Hand-over after the visit to a server builder

They need a PCIe SAS RAID controller card that joins the drives in their rack servers into protected arrays. They will take 20,000 a year. It is a middle-priced product: they compare prices, but a lost array costs them more than a card.

**What it fits**
- A PCIe 3.0 x8 slot, 25 W and 2.1 A at 12 V at most.
- The standard low-profile, half-length board: 167.65 x 68.9 x 1.57 mm. Parts may stand 14.47 mm in front and 2.67 mm behind.
- A full-height slot opening, for a standard bracket 18.42 mm wide and 120 mm from the chassis ledge to its tip. The same board should later go into low-profile servers with another bracket.
- Two SFF-8643 drive cables, eight lanes in all, at 12 Gb/s each. Fitters push a plug home with up to 60 N.
- Their existing cache-backup module, an option: 80 contacts at 0.635 mm pitch, on two M3 standoffs 46.3 mm apart.

**Where it works**
- Indoors, day and night. Server fans send at least 1 m/s along the card and out through the bracket, at 10 to 55 °C.
- The processor's case must stay below 105 °C.
- Servers are trucked with the card fitted. Allow for 25 g shocks.

**How people use it**
- Up to four cards share a server, and each must be given its number by hand, without software.
- Activity, unsaved data and faults must show at the back of the server. A fault must also be heard.
- One technician with one screwdriver swaps the card, with the power off.

**Who makes it**
An electronics assembler with a light metal shop. There is no money for plastic moulds, and work after soldering is done by hand, so it must be quick.

---

## What the slot, the air and the cables ask

The standard fixes the outline, so the free choices are where parts stand, how the heat leaves and how pieces are held.

- **Heat.** I budget 16 W, of which 10 W is in the processor. At 12 V that is 16 / 12 = 1.3 A.
- **Temperature.** With air at 35 °C the processor may rise 70 K, so 7 K/W. At 55 °C only 50 K remain, so 5 K/W.
- **Cable push.** 60 N along the board, toward the slot. The slot's floor and the bracket carry it; the socket's fixing must pass it to the board.
- **Shock.** 25 g tries to lift anything held by a spring.

## Placing ports, processor and module

The drive socket sits near the bracket with its mouths toward the top edge. A notch 27.4 mm wide and 14 mm deep in that edge leaves room for fingers at the plugs. The processor comes next, then the backup module's socket and its two standoff holes. The buzzer, the key header and holes for two service headers are at the far end; the jumper header is near the bracket.

| Choice | Alternative | Why it loses |
|---|---|---|
| Ports toward the top edge | Same socket stood upright | It is 24.2 mm deep; the room is 14.47 mm |
| | Ports toward the far end | Plugs and cables lie in the incoming air |
| Large passive sink | Bare processor | 33 x 33 mm would have to shed 10 / (0.00109 x 70) = 131 W/m²K |
| | Sink with a fan | A wearing part, when the server already moves air |
| Aluminium sink | Copper, same shape | 70 g; the springs hold it only to 12.7 / (0.070 x 9.81) = 18 g |
| Melting film under the sink | Rubber pad | Needs about 70 kPa, or 47 N over 26 x 26 mm, from two small plastic pins |
| Tapped collars in the bracket | Loose M3 nuts | 2.4 mm nut + 0.86 mm lug = 3.3 mm behind the board; 2.67 is allowed |

## Cooling beside a tall socket

The sink covers 46 x 55 mm and is 10 mm high, with a 2 mm base. Fifteen fins, 1 mm thick, run along the airflow. Their gaps are 2.86 mm wide and 8 mm deep, close to the three-to-one that our extruder accepts.

The drive socket starts 1.2 mm beyond the sink's outlet and blocks over two fifths of its width. Straight channels there would end at that wall. Eleven cross-cuts, 2 mm wide, turn the fins into pins, so the air can move sideways and pass the socket.

Eight pins give way to the two fixings, leaving 172. Their sides give 172 x 6 x 8 = 8,260 mm², and the top faces bring this to about 10,800 mm². At 35 °C the sink must then shed 10 / (0.0108 x 70) = 13 W/m²K on average. I estimate a case at 89 °C, still to be tested.

## Clamping with little force

Two sprung push pins, 23 mm apart along the card and 48 mm across, hold the sink. The processor's centre is midway between them, so the force passes through the middle of the film and the sink sits level.

Each spring has 0.5 mm wire, a 4.6 mm outside diameter and five active coils: 70,000 x 0.5⁴ / (8 x 4.1³ x 5) = 1.6 N/mm. Pressed from 9.8 to 5.8 mm, it gives 6.3 N. The pair presses the 26 mm square film at 12.7 / 676 mm² = 19 kPa, enough for a film that melts at 50 °C and wets both faces.

The barbs catch 0.4 mm a side behind the board. The shank's slit stops just below the sink, so the prongs are short and have little length to creep.

## Limiting cable forces on the contacts

The double socket has 72 press-fit tails, two 1.5 mm pegs and an M2 screw from behind under each port. The pegs have 0.05 mm of play a side, so the tails and the screws' grip take the push first, and the pegs limit how far the socket can shift. With one plug off centre, the nearer peg takes at most 60 x 15 / 18 = 50 N, or 28 MPa in shear.

The push acts 6.5 mm above the board and tips the socket. The screws resist 60 x 6.5 / 18.4 = 21 N together.

## A bracket that comes off

Two M3 screws pass through the board into lugs behind it, so another bracket can replace this one. The standard puts the bracket's edge 2.84 mm from the board's front, which would leave the lugs 0.41 mm short of its back. A small joggle closes that gap.

The 0.86 mm sheet holds only 1.7 turns of M3. Drawn collars add 1 mm, for 3.7 turns. At its longest, and through a board 0.13 mm thin, as the standard allows, a bare M3 x 4 screw would end 4.24 - 1.44 = 2.80 mm behind the board and break the 2.67 mm limit. A 0.5 mm washer under each head brings that to 2.30 mm, and the nominal end to 1.93 mm, just past the collar. The shortest screw through the thickest board still holds by 3.1 turns.

Three rows of 3.2 mm square vents let the air out. Three 1.8 mm holes show lamps soldered to the board.

## Materials and processes at 20,000 a year

| Piece | Material | Process | What it asks of the shape |
|---|---|---|---|
| Board | FR4, 12 layers | Etch, laminate, drill, plate, rout, bevel | Rounded inside corners; balanced layers |
| Bracket | DC01 steel, nickel | Progressive die, then plating | Webs of about one sheet thickness or more; bend radii of 0.5 mm or more; reliefs beside the lips |
| Heat sink | 6063-T6, black anodised | Extrude, saw, mill, drill, cross-cut | One section; straight cuts right across |
| Thermal pad | Phase-change silicone film | Steel-rule die | Plain outline, round corners |
| Springs | 304 stainless wire | Coiling | Closed ends |

## Bought parts

With no moulds to pay for, every moulded part comes from a catalogue: push pins, drive and module sockets, headers, jumper caps, buzzer and switch. The RAID processor, screws, washers and small chips are bought too. The three-way switch gives eight card numbers. An empty footprint for an external port lies behind the bracket.

## Order of assembly

1. Solder the small parts, processor, module socket and switch; then buzzer and headers.
2. Press in the drive socket, pegs first, and drive its two screws from behind.
3. Push on the jumper caps.
4. Snap the push pins through springs and sink, where the barbs keep them. Stick on the film.
5. Guide the barbs into the board and press both pins home.
6. Slide the bracket's lugs behind the board and drive two screws, each with its washer.
7. Test in a server.

## Check against the brief

| Target | Verdict |
|---|---|
| Board outline and thickness | Met: 167.65 x 68.9 x 1.57 mm |
| 14.47 mm in front | Met at nominal size: 14.3 mm at the drive socket. Only 0.17 mm is spare, so its height as pressed in is to be checked |
| 2.67 mm behind | Met: 2.30 mm at the push pins' barbs. The bracket screws, on their washers, end 1.93 mm behind; the longest, through the thinnest board, ends 4.24 - 0.5 - 1.44 = 2.30 mm behind |
| Bracket 120 x 18.42 mm; exchangeable | Met: 120 mm from the flange's underside to the tip; two screws |
| 25 W, 2.1 A | Met on the budget of 16 W, 1.3 A; to be measured |
| Two cables, eight lanes at 12 Gb/s | Ports met; signal quality to be tested, on the slot's PCIe 3.0 x8 link too |
| 60 N plug push | To be tested, as the tails take part of it; 28 MPa at the worse peg |
| Processor below 105 °C | About 89 °C at 35 °C, to be tested. **Missed at 55 °C** with 1 m/s: about 109 °C, and the brief promises no faster air. Before release the sink must be changed to shed at least 54 / 45 = 1.2 times as much heat per degree, which keeps 5 K in hand for errors in the estimate, and be tested at 55 °C. Taller fins alone are not enough: right up to the 14.47 mm limit they give (172 x 6 x 9.97 + 2,540) / 10,800 = 1.19 times the area, in gaps 3.5 times as deep as wide, past the extruder's three-to-one. The fins' height, gaps and cross-cuts have to be worked out together, with the air's way past the drive socket; the model still has the sink described above, without this change |
| Backup module | Socket and holes met: 2 x 40 contacts at 0.635 mm, holes 46.3 mm apart; it stands upstream of the sink, so cooling with it fitted is to be tested |
| 25 g shock | Sink: 12.7 / (0.021 x 9.81) = 62 g as a steady load straight off the film, or about 49 g before it tips, as its middle is 3.5 mm from the springs' middle; whole card to be tested |
| Four cards numbered by hand | Met: eight settings |
| Signals at the back, audible fault | Three lamp holes and a buzzer provided; the lamps are small board parts that the model leaves out. Whether the buzzer is heard over the server's fans is to be tested |
| One-screwdriver swap | Met: one chassis screw, two cable latches |
| 20,000 a year, no moulds | No moulds: met, as every moulded part is bought. The yearly rate isn't shown; it has to be worked out from the timed hand work |
| Quick hand work after soldering | To be timed: one pressed socket, four screws, two washers, two push pins with springs, two caps and one film |
| Middle price | Not costed; parts, tools and hand work are to be priced before release |

The nylon push pins are the other weak spot. They work warm and under constant load, so their creep needs a long hot test.

design.py (build123d, millimetres) builds the pieces and their assembly, and ends with product, the parts list, where each made piece names the folder of its shop programs. Its other words: bodies: what moves as one, the first standing still; joins: how the copies of a body hold; joints: a tree, each at 0 in the pose drawn; holds_by: the pair that keeps a setting, or hand, or load; flexible: thin and springy; stops: copies that meet at the end of a range; order: each copy with the way it comes from, and how far; show: about six seconds of the product at work; stands: false if it is held, hung or bolted down; mounted: what a wall, door or bench holds; part_of: the larger machine; yearly: how many are made in a year; spec: the ratings, loads, sizes and flows of such a product; tools: tool points with their payload.

FILE: design.py
"""Low-profile PCIe x8 SAS RAID controller card with a full-height bracket."""
from math import cos, radians, sin, sqrt, tan

from build123d import *

# Places on the card: x from its bracket end, y from the fingers' edge, z from its back.

# Board: PCIe CEM low-profile, half-length card with an x8 tab
CARD_L, CARD_H, CARD_T = 167.65, 68.9, 1.57
EDGE_Y, FOOT_Y, FOOT_L = 12.75, 4.5, 15
GUARD_X, GUARD_L = 33.35, 8
TAB_X, TAB_L = 45, 51.3
KEY_X, KEY_W, KEY_H = 57.15, 1.9, 8.4
TAB_CHAMFER, BEVEL, BEVEL_ANGLE = 0.5, 1.3, 20
NOTCH_X, NOTCH_L, NOTCH_H = 19, 27.4, 14
CORNER_R, ROUTER_R = 1.5, 0.8
SCREW_X, SCREW_YS, SCREW_HOLE = 7.3, (9.5, 63.4), 3.2
MODULE_HOLES, MODULE_HOLE = [(117.6, 17.5), (116.7, 63.8)], 3.3
SPARE_AT, SPARE_SCREW_AT, SPARE_SCREW_HOLE = (22.6, 46.1), (13.2, 46.1), 2.2  # empty SFF-8644 footprint
SPARE_PEGS, SPARE_PEG_HOLE = [(x, y) for x in (3.5, 17) for y in (40.6, 51.6)] + [(30.8, 43.1), (30.8, 47.6)], 0.6

# Bracket: PCIe CEM full-height I/O bracket
SHEET, BEND_R, FLANGE_R, K_FACTOR = 0.86, 0.5, 0.86, 0.38
BRACKET_L, BRACKET_W, BRACKET_GAP = 120, 18.42, 1.02
FLANGE_Y, FLANGE_L, FLANGE_IN, FLANGE_OUT = 104.86, 11.43, 2.54, 3.17
JOG_Y, JOG_L = 98.5, 2
SLOT_W, SLOT_OFF, SLOT_H = 4.42, 5.08, 5.4  # for the chassis screw, 6-32 or M3
NICK_Z, NICK_W, NICK_L = 4.4, 3, 4.4
EAR_L, EAR_ANGLE = 3.4, 30
TONGUE_W, TONGUE_L, TIP_L, TIP_ANGLE = 10.2, 7.27, 5, 5
LIP_L, LIP_Y, LIP_R = 2.8, 2.5, 1
LUG_W, LUG_END, RELIEF = 8, 4, 1  # lugs behind the board
CARD_OFF = 2.84  # PCIe CEM: from the bracket's edge to the board's front
JOGGLE_X, JOGGLE_ANGLE = 2.1, 15  # each lug steps up to the board's back
THREAD, COLLAR_H, SCREW_L = 3, 1, 4  # 3.7 turns, and the tip within the 2.67 that PCIe leaves behind a card
HEAD_D, HEAD_H = 5.6, 2.4  # ISO 7045 M3
WASHER_D, WASHER_HOLE, WASHER_T = 7, 3.2, 0.5  # ISO 7089 M3: keeps the longest screw within the 2.67 too
VENT, VENT_PITCH, VENT_ROW = 3.2, 4.2, 4.4
VENT_GROUPS = [(2, 9), (42.1, 3), (56.5, 10)]  # first column, columns
LAMP_YS, LAMP_Z, LAMP_HOLE = (56.2, 38.2, 34.6), 2.3, 1.8
SHEET_R, END_R = 0.45, 1.5
FACE_X = -BRACKET_GAP - SHEET
LOW_Z = CARD_T - CARD_OFF
HIGH_Z, MID_Z, BEND_Z = LOW_Z + BRACKET_W, LOW_Z + BRACKET_W / 2, LOW_Z + SHEET + BEND_R
JOGGLE_L = (-LOW_Z - SHEET - (2 * BEND_R + SHEET) * (1 - cos(radians(JOGGLE_ANGLE)))) / sin(radians(JOGGLE_ANGLE))
LUG_X = JOGGLE_X + (2 * BEND_R + SHEET) * sin(radians(JOGGLE_ANGLE)) + JOGGLE_L * cos(radians(JOGGLE_ANGLE))
TIP_Y, FLANGE_X = FLANGE_Y - BRACKET_L, FACE_X - FLANGE_L
FLANGE_LOW, FLANGE_HIGH = LOW_Z - FLANGE_OUT, HIGH_Z - FLANGE_IN
FLANGE_ROOT = FLANGE_Y - FLANGE_R
SHOULDER_Y = TIP_Y + TONGUE_L + (BRACKET_W - TONGUE_W) / 2
VENTS = [(y, MID_Z + row * VENT_ROW) for first, count in VENT_GROUPS
         for y in (first + i * VENT_PITCH for i in range(count)) for row in (-1, 0, 1)
         if row > -1 or all(abs(y - lamp) > VENT for lamp in LAMP_YS)]

# Heat sink and what holds it
SINK_AT, SINK_L, SINK_W, SINK_H, SINK_BASE = (70, 40.7), 46, 55, 10, 2
FINS, FIN_T, COLUMNS, CUT_W = 15, 1, 12, 2
FIN_PITCH, CUT_PITCH = (SINK_W - FIN_T) / (FINS - 1), (SINK_L + CUT_W) / COLUMNS
SEATS = [(-4 * CUT_PITCH, -1), (2 * CUT_PITCH, 1)]  # two pins of the two outer fins give way: middle, side
PUSH_OFFS, PUSH_HOLE = [(-15, -24), (8, 24)], 3.2
PUSH_ATS = [(SINK_AT[0] + x, SINK_AT[1] + y) for x, y in PUSH_OFFS]
PUSH_D, PUSH_HEAD_D, PUSH_HEAD_H = 3, 6.5, 1.5
BARB_D, BARB_W, BARB_L, BARB_TIP = 4, 1.8, 2.3, 2.4
SLIT_W, SLIT_H, SLIT_MOUTH = 1, 4, 1.7  # the shank is solid from the sink's underside up
SPRING_D, SPRING_WIRE, SPRING_L = 4.6, 0.5, 5.8
CHIP_AT = tuple((a + b) / 2 for a, b in zip(*PUSH_ATS))  # midway between the push pins
CHIP_W, CHIP_H, LID_W, LID_H = 33, 2.3, 28, 0.8
PAD_W, PAD_T, PAD_R = 26, 0.2, 1
SINK_Z = CARD_T + CHIP_H + PAD_T
SEAT_Z = SINK_Z + SINK_BASE

# Drive socket: SFF-8643 Mini-SAS HD, two ports, mouths toward the card's top edge
SAS_AT, PORT_PITCH = (32.9, 28), 12
HOOD_L, HOOD_W, HOOD_H, HOOD_STEP = 12, 25.8, 14.3, 0.8
BLOCK_L, BLOCK_W, BLOCK_H, COVER_W, COVER_H = 12.2, 10.2, 12.2, 9.6, 2.5
WINDOW_Y, WINDOW_W, WINDOW_L, SEAM_Y, SEAM_W, SEAM_H = 9.8, 4, 1.2, 8.3, 0.2, 0.15
PANEL_W, PANEL_L, PANEL_H, PANEL_RIB = 10.8, 4, 0.5, 0.8
COVER_SEAM_Y, EDGE_NICK_W, EDGE_NICK, FOOT_NICK_W, FOOT_NICK = -6.6, 7.4, 0.6, 3, 0.8
PORT_W, PORT_H, PORT_L = 10.6, 12, 10.5
NOSE_W, NOSE_H, NOSE_L, NOSE_Z, PADDLE_W, PADDLE_T, PADDLE_PITCH = 9.6, 8, 7, 6.5, 8.2, 1.2, 4
HOLD_THREAD, HOLD_L, HOLD_HEAD_D, HOLD_HEAD_H = 2, 4, 4, 1.6  # ISO 7045 M2: a screw from behind the board under each port
HOLD_Y, HOLD_HOLE, HOLD_DEPTH, BOSS_W = 6.2, 2.2, 3.1, 4.6
PEGS, PEG_D, PEG_L, PEG_HOLE = [(-9, 10.5), (9, 10.5)], 1.5, 2.4, 1.6  # they find their holes ahead of the tails
TAIL_PITCH, TAIL_ROW, TAIL_STAGGER, TAIL_HOLE = 0.75, 3.8, 0.7, 0.4
TAILS_Y, EYE = -5, 0.56  # a tail's sprung eye is this wide before it is pressed in
PORT_XS = (-PORT_PITCH / 2, PORT_PITCH / 2)
HOLDS = [(x, HOLD_Y) for x in PORT_XS]
TAILS = {f"{row}{pin + 1}": ((pin - 4) * TAIL_PITCH, (1.5 - i) * TAIL_ROW + (0, -1, 1)[pin % 3] * TAIL_STAGGER)
         for i, row in enumerate("ABCD") for pin in range(9)}
SAS_TAILS = {f"{port}{name}": (px + x, TAILS_Y + y) for port, px in enumerate(PORT_XS) for name, (x, y) in TAILS.items()}
SPARE_TAILS = {name: (-y, x) for name, (x, y) in TAILS.items()}

# Other bought parts
GRIP = 0.04
GRID, POST, POST_HOLE, POST_H, POST_TAIL, STRIP_H = 2.54, 0.64, 1, 8.5, 2.8, 2.5  # 0.1 inch headers
JUMPER_AT, JUMPER_POSTS = (15.3, 64.4), [(x * GRID, y * GRID) for y in (1, 0, -1) for x in (-0.5, 0.5)]
CAP_L, CAP_W, CAP_H = 5, 2.45, 6.5
LOGIC_AT, SERIAL_AT, KEY_AT = (154, 61.1), (161.7, 55), (148.6, 62.5)
KEY_BASE_W, KEY_WALL_T, KEY_WALL_H = 5.6, 1, 7.5
BUZZER_AT, BUZZER_D, BUZZER_H, SOUND_HOLE = (161.6, 62.6), 12, 9, 2.4
BUZZER_LEGS, LEG_D = 7.6, 0.6
MODULE_AT, MODULE_L, MODULE_W, MODULE_H = (99.7, 50), 31, 4.4, 3.5
MODULE_WAYS, MODULE_PITCH, MODULE_SPAN = 40, 0.635, 6.6
SWITCH_AT, SWITCH_L, SWITCH_W, SWITCH_H, SWITCH_SPAN = (5.1, 20.4), 7.6, 6.2, 2.3, 10
SLIDER_L, SLIDER_W, SLIDER_H, THROW = 1.6, 1.1, 0.9, 1.6

UP = (Align.CENTER, Align.CENTER, Align.MIN)
DOWN = (Align.CENTER, Align.CENTER, Align.MAX)


def row(count, at=(0, 0), along=(0, 1), pitch=GRID):
    """Places in a row, centred on at."""
    return [tuple(a + d * pitch * (i - (count - 1) / 2) for a, d in zip(at, along)) for i in range(count)]


def shifted(places, at):
    return [(x + at[0], y + at[1]) for x, y in places]


def board_outline():
    tab_end, guard_end, notch_end = TAB_X + TAB_L, GUARD_X + GUARD_L, NOTCH_X + NOTCH_L
    with BuildSketch() as outline:
        Polygon((0, FOOT_Y), (FOOT_L, FOOT_Y), (FOOT_L, EDGE_Y), (GUARD_X, EDGE_Y), (GUARD_X, FOOT_Y),
                (guard_end, FOOT_Y), (guard_end, EDGE_Y), (TAB_X, EDGE_Y), (TAB_X, 0), (tab_end, 0), (tab_end, EDGE_Y),
                (CARD_L, EDGE_Y), (CARD_L, CARD_H), (notch_end, CARD_H), (notch_end, CARD_H - NOTCH_H),
                (NOTCH_X, CARD_H - NOTCH_H), (NOTCH_X, CARD_H), (0, CARD_H), align=None)
        ends = outline.vertices().group_by(Axis.X)
        fillet(ends[0] + ends[-1], CORNER_R)
        fillet([v for v in outline.vertices() if abs(v.Y - EDGE_Y) < 0.01 and guard_end - 1 < v.X < TAB_X + 1], CORNER_R)
        fillet([v for v in outline.vertices() if (round(v.X, 2), round(v.Y, 2)) in (
            (FOOT_L, EDGE_Y), (GUARD_X, EDGE_Y), (round(tab_end, 2), EDGE_Y),
            (NOTCH_X, round(CARD_H - NOTCH_H, 2)), (round(notch_end, 2), round(CARD_H - NOTCH_H, 2)))], ROUTER_R)
        with Locations((KEY_X, 0)):
            SlotOverall(2 * KEY_H, KEY_W, rotation=90, mode=Mode.SUBTRACT)
        chamfer(outline.vertices().group_by(Axis.Y)[0], TAB_CHAMFER)
    return outline.sketch


def make_board():
    posts = shifted(JUMPER_POSTS, JUMPER_AT) + row(6, LOGIC_AT) + row(4, SERIAL_AT, (1, 0))
    posts += row(2, KEY_AT, pitch=2 * GRID) + row(2, BUZZER_AT, pitch=BUZZER_LEGS)
    holes = [(SCREW_HOLE, [(SCREW_X, y) for y in SCREW_YS]), (PUSH_HOLE, PUSH_ATS), (MODULE_HOLE, MODULE_HOLES),
             (SPARE_SCREW_HOLE, [SPARE_SCREW_AT]), (SPARE_PEG_HOLE, SPARE_PEGS), (POST_HOLE, posts),
             (HOLD_HOLE, shifted(HOLDS, SAS_AT)), (PEG_HOLE, shifted(PEGS, SAS_AT)),
             (TAIL_HOLE, shifted(SAS_TAILS.values(), SAS_AT) + shifted(SPARE_TAILS.values(), SPARE_AT))]
    with BuildPart() as board:
        with BuildSketch():
            add(board_outline())
            for d, places in holes:
                with Locations(places):
                    Circle(d / 2, mode=Mode.SUBTRACT)
        extrude(amount=CARD_T)
        drop = BEVEL * tan(radians(BEVEL_ANGLE))
        with BuildSketch(Plane.YZ.offset(TAB_X)):
            Polygon((0, 0), (BEVEL, 0), (0, drop), align=None)
            Polygon((0, CARD_T), (0, CARD_T - drop), (BEVEL, CARD_T), align=None)
        extrude(amount=TAB_L, mode=Mode.SUBTRACT)
    return board.part


def allowance(angle, radius):
    return radians(angle) * (radius + K_FACTOR * SHEET)


def bend(root, toward, inside, width, radius, angle):
    """A bend of the bracket's sheet, from the middle of its start on the inner face; and the inner face's plane beyond it."""
    root, toward, inside, a = Vector(root), Vector(toward).normalized(), Vector(inside), radians(angle)
    with BuildPart() as arc:
        with BuildSketch(Plane(root, x_dir=inside, z_dir=toward)):
            Rectangle(SHEET, width, align=(Align.MAX, Align.CENTER))
        revolve(axis=Axis(root + inside * radius, toward.cross(inside)), revolution_arc=angle)
    end = root + toward * radius * sin(a) + inside * radius * (1 - cos(a))
    return arc.part, Plane(end, x_dir=toward * cos(a) + inside * sin(a), z_dir=inside * cos(a) - toward * sin(a))


def rounded(points):
    """A face from corners (u, v) or (u, v, radius)."""
    with BuildSketch() as face:
        Polygon(*[p[:2] for p in points], align=None)
        for u, v, radius in (p for p in points if len(p) == 3):
            fillet(face.vertices().sort_by_distance((u, v, 0))[0], radius)
    return face.sketch


def bracket_edges():
    """The plate's two long edges as (y, z, radius), from the tongue to the flange."""
    low = [(TIP_Y + TIP_L, MID_Z - TONGUE_W / 2), (TIP_Y + TONGUE_L, MID_Z - TONGUE_W / 2, END_R), (SHOULDER_Y, LOW_Z, END_R),
           (LIP_Y - RELIEF, LOW_Z, SHEET_R), (LIP_Y - RELIEF, BEND_Z + RELIEF, SHEET_R), (LIP_Y, BEND_Z + RELIEF, SHEET_R),
           (LIP_Y, BEND_Z), (JOG_Y, BEND_Z)]
    high = [(y, 2 * MID_Z - z, *radius) for y, z, *radius in low]
    low += [(JOG_Y, BEND_Z + RELIEF, SHEET_R), (JOG_Y + RELIEF, BEND_Z + RELIEF, SHEET_R), (JOG_Y + RELIEF, LOW_Z - RELIEF, SHEET_R),
            (JOG_Y + FLANGE_OUT, FLANGE_LOW, END_R), (FLANGE_ROOT, FLANGE_LOW)]
    high += [(JOG_Y + JOG_L, FLANGE_HIGH, END_R), (FLANGE_ROOT, FLANGE_HIGH)]
    return low, high


def lip_edge(lug_ys=(), lug=JOGGLE_X, *radius):
    """The free edge of a stiffening lip as (x, y, radius); the lower one runs out into the lugs, as far as lug."""
    lip = FACE_X + LIP_L
    edge = [(lip, LIP_Y, LIP_R)]
    for y in lug_ys:
        edge += [(lip, y - LUG_W / 2, LIP_R), (lug, y - LUG_W / 2, *radius), (lug, y + LUG_W / 2, *radius), (lip, y + LUG_W / 2, LIP_R)]
    return edge + [(lip, JOG_Y, LIP_R)]


def make_bracket():
    low, high = bracket_edges()
    nick_top, slot_x = NICK_Z + NICK_W / 2, FACE_X - SLOT_OFF
    with BuildPart() as bracket:
        # plate, with vents and lamp holes
        with BuildSketch(Plane.YZ.offset(FACE_X)):
            add(rounded(high + low[::-1]))
            with Locations(VENTS):
                RectangleRounded(VENT, VENT, SHEET_R, mode=Mode.SUBTRACT)
            with Locations([(y, LAMP_Z) for y in LAMP_YS]):
                Circle(LAMP_HOLE / 2, mode=Mode.SUBTRACT)
        extrude(amount=SHEET, dir=(1, 0, 0))
        # flange, with the slot for the chassis screw and the nick beside the earthing ear
        add(bend((FACE_X, FLANGE_ROOT, (FLANGE_LOW + FLANGE_HIGH) / 2), (0, 1, 0), (-1, 0, 0), FLANGE_HIGH - FLANGE_LOW, FLANGE_R, 90)[0])
        with BuildSketch(Plane.XZ.offset(-FLANGE_Y)):
            add(rounded([(FACE_X - FLANGE_R, FLANGE_LOW), (FACE_X - FLANGE_R, FLANGE_HIGH), (FLANGE_X, FLANGE_HIGH, END_R),
                         (FLANGE_X, nick_top + EAR_L), (FLANGE_X + EAR_L, nick_top), (FLANGE_X + NICK_L, nick_top, SHEET_R),
                         (FLANGE_X + NICK_L, nick_top - NICK_W, SHEET_R), (FLANGE_X, nick_top - NICK_W, SHEET_R), (FLANGE_X, FLANGE_LOW, END_R)]))
            with Locations((slot_x, FLANGE_LOW)):
                SlotOverall(2 * SLOT_H, SLOT_W, rotation=90, mode=Mode.SUBTRACT)
        extrude(amount=SHEET, dir=(0, 1, 0))
        # earthing ear
        taken = allowance(EAR_ANGLE, BEND_R)
        arc, plane = bend((FLANGE_X + EAR_L / 2, FLANGE_Y, nick_top + EAR_L / 2), (-1, 0, -1), (0, -1, 0), EAR_L * sqrt(2) - taken, BEND_R, EAR_ANGLE)
        add(arc)
        ear = EAR_L / sqrt(2) - taken
        with BuildSketch(plane):
            add(rounded([(0, -ear), (ear, 0, SHEET_R), (0, ear)]))
        extrude(amount=SHEET, dir=-plane.z_dir)
        # tip of the tongue, bent to lead into the chassis slit
        arc, plane = bend((FACE_X, TIP_Y + TIP_L, MID_Z), (0, -1, 0), (-1, 0, 0), TONGUE_W, FLANGE_R, TIP_ANGLE)
        add(arc)
        tip = TIP_L - allowance(TIP_ANGLE, FLANGE_R)
        with BuildSketch(plane):
            add(rounded([(0, -TONGUE_W / 2), (tip, -TONGUE_W / 2, END_R), (tip, TONGUE_W / 2, END_R), (0, TONGUE_W / 2)]))
        extrude(amount=SHEET, dir=-plane.z_dir)
        # stiffening lips
        start = BEND_R - BRACKET_GAP
        for side, lug_ys in ((1, ()), (-1, SCREW_YS)):
            inner = MID_Z + side * (BRACKET_W / 2 - SHEET)
            add(bend((-BRACKET_GAP, (LIP_Y + JOG_Y) / 2, inner - side * BEND_R), (0, 0, side), (1, 0, 0), JOG_Y - LIP_Y, BEND_R, 90)[0])
            with BuildSketch(Plane.XY.offset(inner)):
                add(rounded([(start, LIP_Y), *lip_edge(lug_ys), (start, JOG_Y)]))
            extrude(amount=SHEET, dir=(0, 0, side))
        # joggled lugs
        lug = SCREW_X + LUG_END - LUG_X
        for y in SCREW_YS:
            arc, ramp = bend((JOGGLE_X, y, LOW_Z + SHEET), (1, 0, 0), (0, 0, 1), LUG_W, BEND_R, JOGGLE_ANGLE)
            add(arc)
            with Locations(ramp):
                Box(JOGGLE_L, LUG_W, SHEET, align=(Align.MIN, Align.CENTER, Align.MAX))
            arc, plane = bend(ramp.from_local_coords((JOGGLE_L, 0, -SHEET)), ramp.x_dir, -ramp.z_dir, LUG_W, BEND_R, JOGGLE_ANGLE)
            add(arc)
            with BuildSketch(plane):
                add(rounded([(0, -LUG_W / 2), (lug, -LUG_W / 2, END_R), (lug, LUG_W / 2, END_R), (0, LUG_W / 2)]))
            extrude(amount=SHEET, dir=-plane.z_dir)
        # drawn, tapped collars in the lugs
        with Locations([(SCREW_X, y) for y in SCREW_YS]):
            Cylinder((THREAD + SHEET) / 2, SHEET + COLLAR_H, align=DOWN)
            Cylinder(THREAD / 2, SHEET + COLLAR_H, align=DOWN, mode=Mode.SUBTRACT)
    return bracket.part


def sink_profile():
    """The extruded section as (y, z)."""
    points = [(-SINK_W / 2, 0), (SINK_W / 2, 0)]
    for _, y in row(FINS, pitch=FIN_PITCH)[::-1]:
        points += [(y + FIN_T / 2, SINK_BASE), (y + FIN_T / 2, SINK_H), (y - FIN_T / 2, SINK_H), (y - FIN_T / 2, SINK_BASE)]
    return points[:2] + points[3:-1]


def make_heat_sink():
    with BuildPart() as sink:
        with BuildSketch(Plane.YZ):
            Polygon(*sink_profile(), align=None)
        extrude(amount=SINK_L / 2, both=True)
        with BuildSketch(Plane.XY.offset(SINK_BASE)):
            with GridLocations(CUT_PITCH, 0, COLUMNS - 1, 1):
                Rectangle(CUT_W, SINK_W)
            with Locations([(x, side * SINK_W / 2) for x, side in SEATS]):
                Rectangle(2 * CUT_PITCH, 3 * FIN_PITCH)
        extrude(amount=SINK_H, mode=Mode.SUBTRACT)
        with Locations(PUSH_OFFS):
            Hole(PUSH_HOLE / 2)
    return sink.part


def make_thermal_pad():
    with BuildPart() as pad:
        with BuildSketch():
            RectangleRounded(PAD_W, PAD_W, PAD_R)
        extrude(amount=PAD_T)
    return pad.part


def make_spring():
    """The room that the coil takes as fitted."""
    with BuildPart() as spring:
        with BuildSketch():
            Circle(SPRING_D / 2)
            Circle(SPRING_D / 2 - SPRING_WIRE, mode=Mode.SUBTRACT)
        extrude(amount=SPRING_L)
    return spring.part

def make_push_pin():
    """Its origin is the barb's shoulder, which bears on the board's back."""
    neck = SEAT_Z + SPRING_L
    with BuildPart() as pin:
        with BuildSketch(Plane.XZ):
            Polygon((0, -BARB_L), (BARB_TIP / 2, -BARB_L), (BARB_D / 2, -0.4), (BARB_D / 2, 0), (PUSH_D / 2, 0), (PUSH_D / 2, neck),
                    (PUSH_HEAD_D / 2, neck), (PUSH_HEAD_D / 2, neck + PUSH_HEAD_H), (0, neck + PUSH_HEAD_H), align=None)
        revolve(axis=Axis.Z)
        fillet(pin.edges().filter_by(GeomType.CIRCLE).sort_by(Axis.Z)[-1], 0.5)
        with Locations((0, 0, neck + PUSH_HEAD_H)):
            Hole(PUSH_D / 3, 0.2)
        with BuildSketch(Plane.XZ):
            SlotOverall(2 * SLIT_H, SLIT_W, rotation=90)
            Polygon((-SLIT_MOUTH / 2, -BARB_L), (SLIT_MOUTH / 2, -BARB_L), (SLIT_W / 2, 0), (-SLIT_W / 2, 0), align=None)
        extrude(amount=BARB_D, both=True, mode=Mode.SUBTRACT)
        with Locations(row(2, pitch=BARB_W + BARB_D)):
            Box(BARB_D, BARB_D, BARB_L, align=DOWN, mode=Mode.SUBTRACT)
    return pin.part

def make_screw(thread=THREAD, length=SCREW_L, head_d=HEAD_D, head_h=HEAD_H):
    with BuildPart() as screw:
        Cylinder(head_d / 2, head_h, align=UP)
        fillet(screw.edges().sort_by(Axis.Z)[-1], 0.55 * head_h)
        Cylinder(thread / 2, length, align=DOWN)
        with BuildSketch(Plane.XY.offset(head_h)):
            Rectangle(thread, thread / 4, rotation=45)
            Rectangle(thread, thread / 4, rotation=-45)
        extrude(amount=-0.6 * head_h, mode=Mode.SUBTRACT)
    return screw.part


def make_washer():
    with BuildPart() as washer:
        with BuildSketch():
            Circle(WASHER_D / 2)
            Circle(WASHER_HOLE / 2, mode=Mode.SUBTRACT)
        extrude(amount=WASHER_T)
    return washer.part


def make_controller():
    with BuildPart() as chip:
        Box(CHIP_W, CHIP_W, CHIP_H - LID_H, align=UP)
        Box(LID_W, LID_W, CHIP_H, align=UP)
    return chip.part


def make_drive_socket():
    """Its origin lies on the board, at the middle of the hood's back."""
    front = (Align.CENTER, Align.MIN, Align.MIN)
    with BuildPart() as socket:
        Box(HOOD_W, HOOD_L, HOOD_H - 2 * HOOD_STEP, align=front)
        Box(HOOD_W - 2 * HOOD_STEP, HOOD_L, HOOD_H, align=front)
        with Locations([(x, -BLOCK_L) for x in PORT_XS]):
            Box(BLOCK_W, BLOCK_L, BLOCK_H - COVER_H, align=front)
            Box(COVER_W, BLOCK_L, BLOCK_H, align=front)
        # each block's cover has a seam, and its back a nick above and below
        with Locations([(x, COVER_SEAM_Y, BLOCK_H) for x in PORT_XS]):
            Box(COVER_W, SEAM_W, SEAM_H, align=DOWN, mode=Mode.SUBTRACT)
        with Locations([(x, -BLOCK_L, BLOCK_H) for x in PORT_XS]):
            Box(EDGE_NICK_W, EDGE_NICK * sqrt(2), EDGE_NICK * sqrt(2), rotation=(45, 0, 0), mode=Mode.SUBTRACT)
        with Locations([(x, -BLOCK_L) for x in PORT_XS]):
            Box(FOOT_NICK_W, FOOT_NICK, FOOT_NICK, align=front, mode=Mode.SUBTRACT)
        # ports, each with a nose that takes the plug's two paddle cards
        mouth = Plane.XZ.offset(-HOOD_L)
        with BuildSketch(mouth):
            with Locations([(x, HOOD_H / 2) for x in PORT_XS]):
                Rectangle(PORT_W, PORT_H)
        extrude(amount=PORT_L, mode=Mode.SUBTRACT)
        with BuildSketch(mouth.offset(PORT_L)):
            with Locations([(x, NOSE_Z) for x in PORT_XS]):
                Rectangle(NOSE_W, NOSE_H)
                with GridLocations(0, PADDLE_PITCH, 1, 2):
                    Rectangle(PADDLE_W, PADDLE_T, mode=Mode.SUBTRACT)
        extrude(amount=-NOSE_L)
        # a boss under each nose for its screw, and two pegs
        with Locations(HOLDS):
            Box(BOSS_W, BOSS_W, HOLD_DEPTH, align=UP)
            Cylinder(HOLD_THREAD / 2, HOLD_DEPTH, align=UP, mode=Mode.SUBTRACT)
        with Locations(PEGS):
            Cylinder(PEG_D / 2, PEG_L, align=DOWN)
        chamfer(socket.edges().group_by(Axis.Z)[0], 0.4)
        # latch windows, sunk panels and the seam in the roof
        with Locations([(x, WINDOW_Y, HOOD_H) for x in PORT_XS]):
            Box(WINDOW_W, WINDOW_L, HOOD_H - PORT_H, align=DOWN, mode=Mode.SUBTRACT)
        with Locations([(x, PANEL_L / 2, HOOD_H) for x, _ in row(2, along=(1, 0), pitch=PANEL_W + PANEL_RIB)]):
            Box(PANEL_W, PANEL_L, PANEL_H, align=DOWN, mode=Mode.SUBTRACT)
        with Locations((0, SEAM_Y, HOOD_H)):
            Box(HOOD_W, SEAM_W, SEAM_H, align=DOWN, mode=Mode.SUBTRACT)
        # press-fit tails; their flat eyes are drawn round
        with Locations(list(SAS_TAILS.values())):
            Cylinder(EYE / 2, CARD_T, align=DOWN)
    return socket.part


def make_module_socket():
    with BuildPart() as socket:
        Box(MODULE_W, MODULE_L, MODULE_H, align=UP)
        with BuildSketch(Plane.XY.offset(MODULE_H)):
            Rectangle(MODULE_W - 1.2, MODULE_L - 3)
            Rectangle(1, MODULE_WAYS * MODULE_PITCH, mode=Mode.SUBTRACT)
        extrude(amount=1 - MODULE_H, mode=Mode.SUBTRACT)
        with Locations(row(MODULE_WAYS, pitch=MODULE_PITCH)):
            Box(MODULE_SPAN, 0.25, 0.2, align=UP)
    return socket.part


def make_buzzer():
    with BuildPart() as buzzer:
        Cylinder(BUZZER_D / 2, BUZZER_H, align=UP)
        fillet(buzzer.edges().sort_by(Axis.Z)[-1], 0.3)
        with Locations((0, 0, BUZZER_H)):
            Hole(SOUND_HOLE / 2, 2)
        with Locations(row(2, pitch=BUZZER_LEGS)):
            Cylinder(LEG_D / 2, POST_TAIL, align=DOWN)
    return buzzer.part


def make_post():
    with BuildPart() as post:
        with Locations((0, 0, -POST_TAIL)):
            Box(POST, POST, POST_TAIL + POST_H, align=UP)
        chamfer(post.edges().group_by(Axis.Z)[-1], 0.15)
    return post.part


def make_jumper_header():
    with BuildPart() as header:
        with Locations(JUMPER_POSTS):
            Box(GRID, GRID, STRIP_H, align=UP)
            Box(POST, POST, STRIP_H, align=UP, mode=Mode.SUBTRACT)
    return header.part


def make_key_header():
    """A three-way friction-lock header whose middle post is left out."""
    with BuildPart() as header:
        Box(KEY_BASE_W, 3 * GRID, STRIP_H, align=UP)
        with Locations(((KEY_BASE_W - KEY_WALL_T) / 2, 0)):
            Box(KEY_WALL_T, 2.4 * GRID, KEY_WALL_H, align=UP)
        with Locations(row(2, (-KEY_BASE_W / 2, 0))):
            Box(KEY_BASE_W / 1.5, 0.4, STRIP_H, align=UP, mode=Mode.SUBTRACT)
        with Locations(row(3)):
            Box(POST, POST, STRIP_H, align=UP, mode=Mode.SUBTRACT)
    return header.part


def make_jumper_cap():
    with BuildPart() as cap:
        Box(CAP_W, CAP_L, CAP_H, align=UP)
        chamfer(cap.edges().filter_by(Axis.Z) + cap.edges().group_by(Axis.Z)[-1], 0.2)
        with Locations(row(2)):
            Box(POST - GRIP, POST - GRIP, POST_H - STRIP_H, align=UP, mode=Mode.SUBTRACT)
    return cap.part


def make_switch():
    with BuildPart() as switch:
        Box(SWITCH_L, SWITCH_W, SWITCH_H, align=UP)
        with Locations(row(3, along=(1, 0))):
            Box(0.6, SWITCH_SPAN, 0.25, align=UP)
            with Locations((0, 0, SWITCH_H)):
                Box(SLIDER_W + 0.2, SLIDER_L + THROW, SLIDER_H, align=DOWN, mode=Mode.SUBTRACT)
    return switch.part


def make_slider():
    with BuildPart() as slider:
        Box(SLIDER_W, SLIDER_L, SLIDER_H, align=UP)
    return slider.part


BACK_Z = -FLANGE_LOW
FRONT_Z = BACK_Z + CARD_T

if __name__ == "__main__":
    screw, washer, push_pin, spring = make_screw(), make_washer(), make_push_pin(), make_spring()
    post, cap, slider = make_post(), make_jumper_cap(), make_slider()
    socket_screw = make_screw(HOLD_THREAD, HOLD_L, HOLD_HEAD_D, HOLD_HEAD_H)
    assembly = Compound(children=[
        Location((0, 0, BACK_Z)) * make_board(),  # Board-1
        Location((0, 0, BACK_Z)) * make_bracket(),  # Bracket-1
        *[Location((SCREW_X, y, FRONT_Z)) * washer for y in SCREW_YS],  # Washer
        *[Location((SCREW_X, y, FRONT_Z + WASHER_T)) * screw for y in SCREW_YS],  # Screw
        Location((*CHIP_AT, FRONT_Z)) * make_controller(),  # Controller chip-1
        Location((*CHIP_AT, FRONT_Z + CHIP_H)) * make_thermal_pad(),  # Thermal pad-1
        Location((*SINK_AT, BACK_Z + SINK_Z)) * make_heat_sink(),  # Heat sink-1
        *[Location((*at, BACK_Z + SEAT_Z)) * spring for at in PUSH_ATS],  # Spring
        *[Location((*at, BACK_Z)) * push_pin for at in PUSH_ATS],  # Push pin
        Location((*SAS_AT, FRONT_Z)) * make_drive_socket(),  # Drive socket-1
        *[Location((*at, BACK_Z), (180, 0, 0)) * socket_screw for at in shifted(HOLDS, SAS_AT)],  # Socket screw
        Location((*MODULE_AT, FRONT_Z)) * make_module_socket(),  # Module socket-1
        Location((*BUZZER_AT, FRONT_Z)) * make_buzzer(),  # Buzzer-1
        Location((*KEY_AT, FRONT_Z)) * make_key_header(),  # Key header-1
        *[Location((*at, FRONT_Z)) * post for at in row(2, KEY_AT, pitch=2 * GRID)],  # Key post
        Location((*JUMPER_AT, FRONT_Z)) * make_jumper_header(),  # Jumper header-1
        *[Location((*at, FRONT_Z)) * post for at in shifted(JUMPER_POSTS, JUMPER_AT)],  # Jumper post
        *[Location((x, y - GRID / 2, FRONT_Z + STRIP_H)) * cap for x, y in row(2, JUMPER_AT, (1, 0))],  # Jumper cap
        Location((*SWITCH_AT, FRONT_Z)) * make_switch(),  # Card switch-1
        *[Location((x, y + THROW / 2, FRONT_Z + SWITCH_H - SLIDER_H)) * slider for x, y in row(3, SWITCH_AT, (1, 0))],  # Switch slider
    ])

SLIDERS = [f"Switch slider-{i}" for i in (1, 2, 3)]
KEY_POSTS, MODE_POSTS = [f"Key post-{i}" for i in (1, 2)], [f"Jumper post-{i}" for i in range(1, 7)]
KEY_HEADER, MODE_HEADER = "friction-lock header 1x3 2.54, middle post voided", "pin header 2x3 2.54"
SWITCH = "DIP switch 3-way SMD 2.54 24 V 25 mA"
ABOVE, BELOW = [0, 0, 1], [0, 0, -1]

product = {
    "name": "PCIe x8 SAS RAID controller card",
    "yearly": 20000,
    "pieces": {
        "Board": {"folder": "board", "material": "FR4", "finish": "#1b1b1d plastic"},  # high-Tg, with black solder mask
        "Bracket": {"folder": "bracket", "material": "steel DC01", "finish": "nickel",
                    "threads": [{"male": False, "d": THREAD, "pitch": 0.5, "from": [SCREW_X, y, 0], "to": [SCREW_X, y, -SHEET - COLLAR_H]} for y in SCREW_YS]},
        "Heat sink": {"folder": "heat_sink", "material": "aluminium 6063-T6", "finish": "black anodised"},
        "Thermal pad": {"folder": "thermal_pad", "material": "silicone", "finish": "grey rubber"},  # phase-change film, 3 W/m K, which melts at 50 C and wets under the springs
        "Spring": {"folder": "spring", "material": "stainless steel 304", "finish": "stainless steel"},  # hard-drawn spring wire
        "Screw": {"bought": "ISO7045 M3x4", "finish": "nickel"},  # with a locking patch, driven to 0.5 N m
        "Washer": {"bought": "ISO7089 M3", "finish": "nickel"},
        "Push pin": {"bought": "heat sink push pin 3 x 12", "material": "PA6", "finish": "black plastic", "grams": 0.2, "flexible": True},
        "Controller chip": {"bought": "RAID-on-chip BGA 33 x 33 1 V 10 W", "finish": "nickel", "grams": 7},
        "Drive socket": {"bought": "Mini-SAS HD SFF-8643 1x2 press-fit connector", "finish": "#4d5157 plastic", "grams": 7,
                         "threads": [{"male": False, "d": HOLD_THREAD, "pitch": 0.4, "from": [*at, 0], "to": [*at, HOLD_DEPTH]} for at in HOLDS]},
        "Socket screw": {"bought": "ISO7045 M2x4", "finish": "nickel"},
        "Module socket": {"bought": "board-to-board connector 80-way 0.635", "finish": "#33302c plastic", "grams": 1},
        "Buzzer": {"bought": "magnetic buzzer 12 x 9 12 V 30 mA", "finish": "#2c2c31 plastic", "grams": 2},
        "Key header": {"bought": KEY_HEADER, "finish": "#efe8cf plastic", "grams": 0.2},
        "Key post": {"bought": KEY_HEADER, "material": "brass C260", "finish": "gold"},
        "Jumper header": {"bought": MODE_HEADER, "finish": "black plastic", "grams": 0.1},
        "Jumper post": {"bought": MODE_HEADER, "material": "brass C260", "finish": "gold"},
        "Jumper cap": {"bought": "jumper cap 2.54", "finish": "#1e8fe0 plastic", "grams": 0.2},
        "Card switch": {"bought": SWITCH, "finish": "#3a3410 plastic", "grams": 0.3},
        "Switch slider": {"bought": SWITCH, "finish": "#d8d040 plastic", "grams": 0.01},
    },
    "bodies": {"card": ["Board-1"], **{f"slider {i}": [name] for i, name in enumerate(SLIDERS, 1)}},
    "joins": [*[[f"{name}-1", "Board-1", "solder"] for name in ("Controller chip", "Module socket", "Buzzer", "Card switch")],
              *[[name, "Board-1", "solder"] for name in KEY_POSTS + MODE_POSTS],
              *[[f"Jumper cap-{1 + i % 2}", name, "press"] for i, name in enumerate(MODE_POSTS[2:])],  # sprung; they pull off by hand
              ["Drive socket-1", "Board-1", "press"],
              ["Thermal pad-1", "Heat sink-1", "glue"],  # its own tack, until the springs clamp it
              *[[f"Push pin-{i}", "Board-1", "snap"] for i in (1, 2)]],
    "joints": [{"name": f"select {i}", "type": "slide", "on": "card", "moves": f"slider {i}", "at": [x, y, FRONT_Z + SWITCH_H],
                "axis": [0, -1, 0], "range": [0, THROW], "holds_by": [SLIDERS[i - 1], "Card switch-1"]}
               for i, (x, y) in enumerate(row(3, SWITCH_AT, (1, 0)), 1)],
    "stops": [{"joint": f"select {i}", "at": at, "between": [name, "Card switch-1"]} for i, name in enumerate(SLIDERS, 1) for at in (0, THROW)],
    "order": [{"put": ["Board-1"]},
              {"put": ["Controller chip-1", "Module socket-1"], "from": ABOVE, "travel": 10},
              {"put": ["Card switch-1", *SLIDERS], "from": ABOVE, "travel": 10},
              {"put": ["Buzzer-1"], "from": ABOVE, "travel": 15},
              {"put": ["Key header-1", *KEY_POSTS], "from": ABOVE, "travel": 15},
              {"put": ["Jumper header-1", *MODE_POSTS], "from": ABOVE, "travel": 15},
              {"put": ["Drive socket-1"], "from": ABOVE, "travel": 15},
              {"put": ["Socket screw-1", "Socket screw-2"], "from": BELOW, "travel": 10},
              *[{"put": [f"Jumper cap-{i}"], "from": ABOVE, "travel": 15} for i in (1, 2)],
              {"group": "cooler", "steps": [{"put": ["Heat sink-1"]},  # the barbs keep pins and springs on the sink, and guide it into the board
                                            {"put": ["Spring-1", "Spring-2"], "from": ABOVE, "travel": 15},
                                            {"put": ["Push pin-1", "Push pin-2"], "from": ABOVE, "travel": 25},
                                            {"put": ["Thermal pad-1"], "from": BELOW, "travel": 10}]},
              {"put": ["@cooler"], "from": ABOVE, "travel": 20},
              {"put": ["Bracket-1"], "from": [-1, 0, 0], "travel": 20},
              {"put": ["Washer-1", "Washer-2"], "from": ABOVE, "travel": 20},
              {"put": ["Screw-1", "Screw-2"], "from": ABOVE, "travel": 20}],
    "show": [{"move": {"select 1": THROW}, "seconds": 1}, {"move": {"select 3": THROW}, "seconds": 1},
             {"light": True, "seconds": 1.5}, {"light": False, "seconds": 0.5}, {"light": True, "seconds": 2}],
    "stands": False, "mounted": ["Bracket-1"], "part_of": "server",  # the slot carries the card too
    "spec": {"mates": [["Board-1", "PCIe card"], ["Bracket-1", "PCIe bracket"]],
             "swap": {"pull": [0, 1, 0], "grip": "Bracket-1", "tools": True},
             "air": {"in": [1, 0, 0], "watts": 16, "rise": 10, "inlet": 35, "m_s": 1},  # the host gives 200 LFM at least
             "loads": [{"on": "Drive socket-1", "newtons": 60, "way": [0, -1, 0]}],  # a cable's plug is pushed home
             "volts": 12, "watts": 16},
}
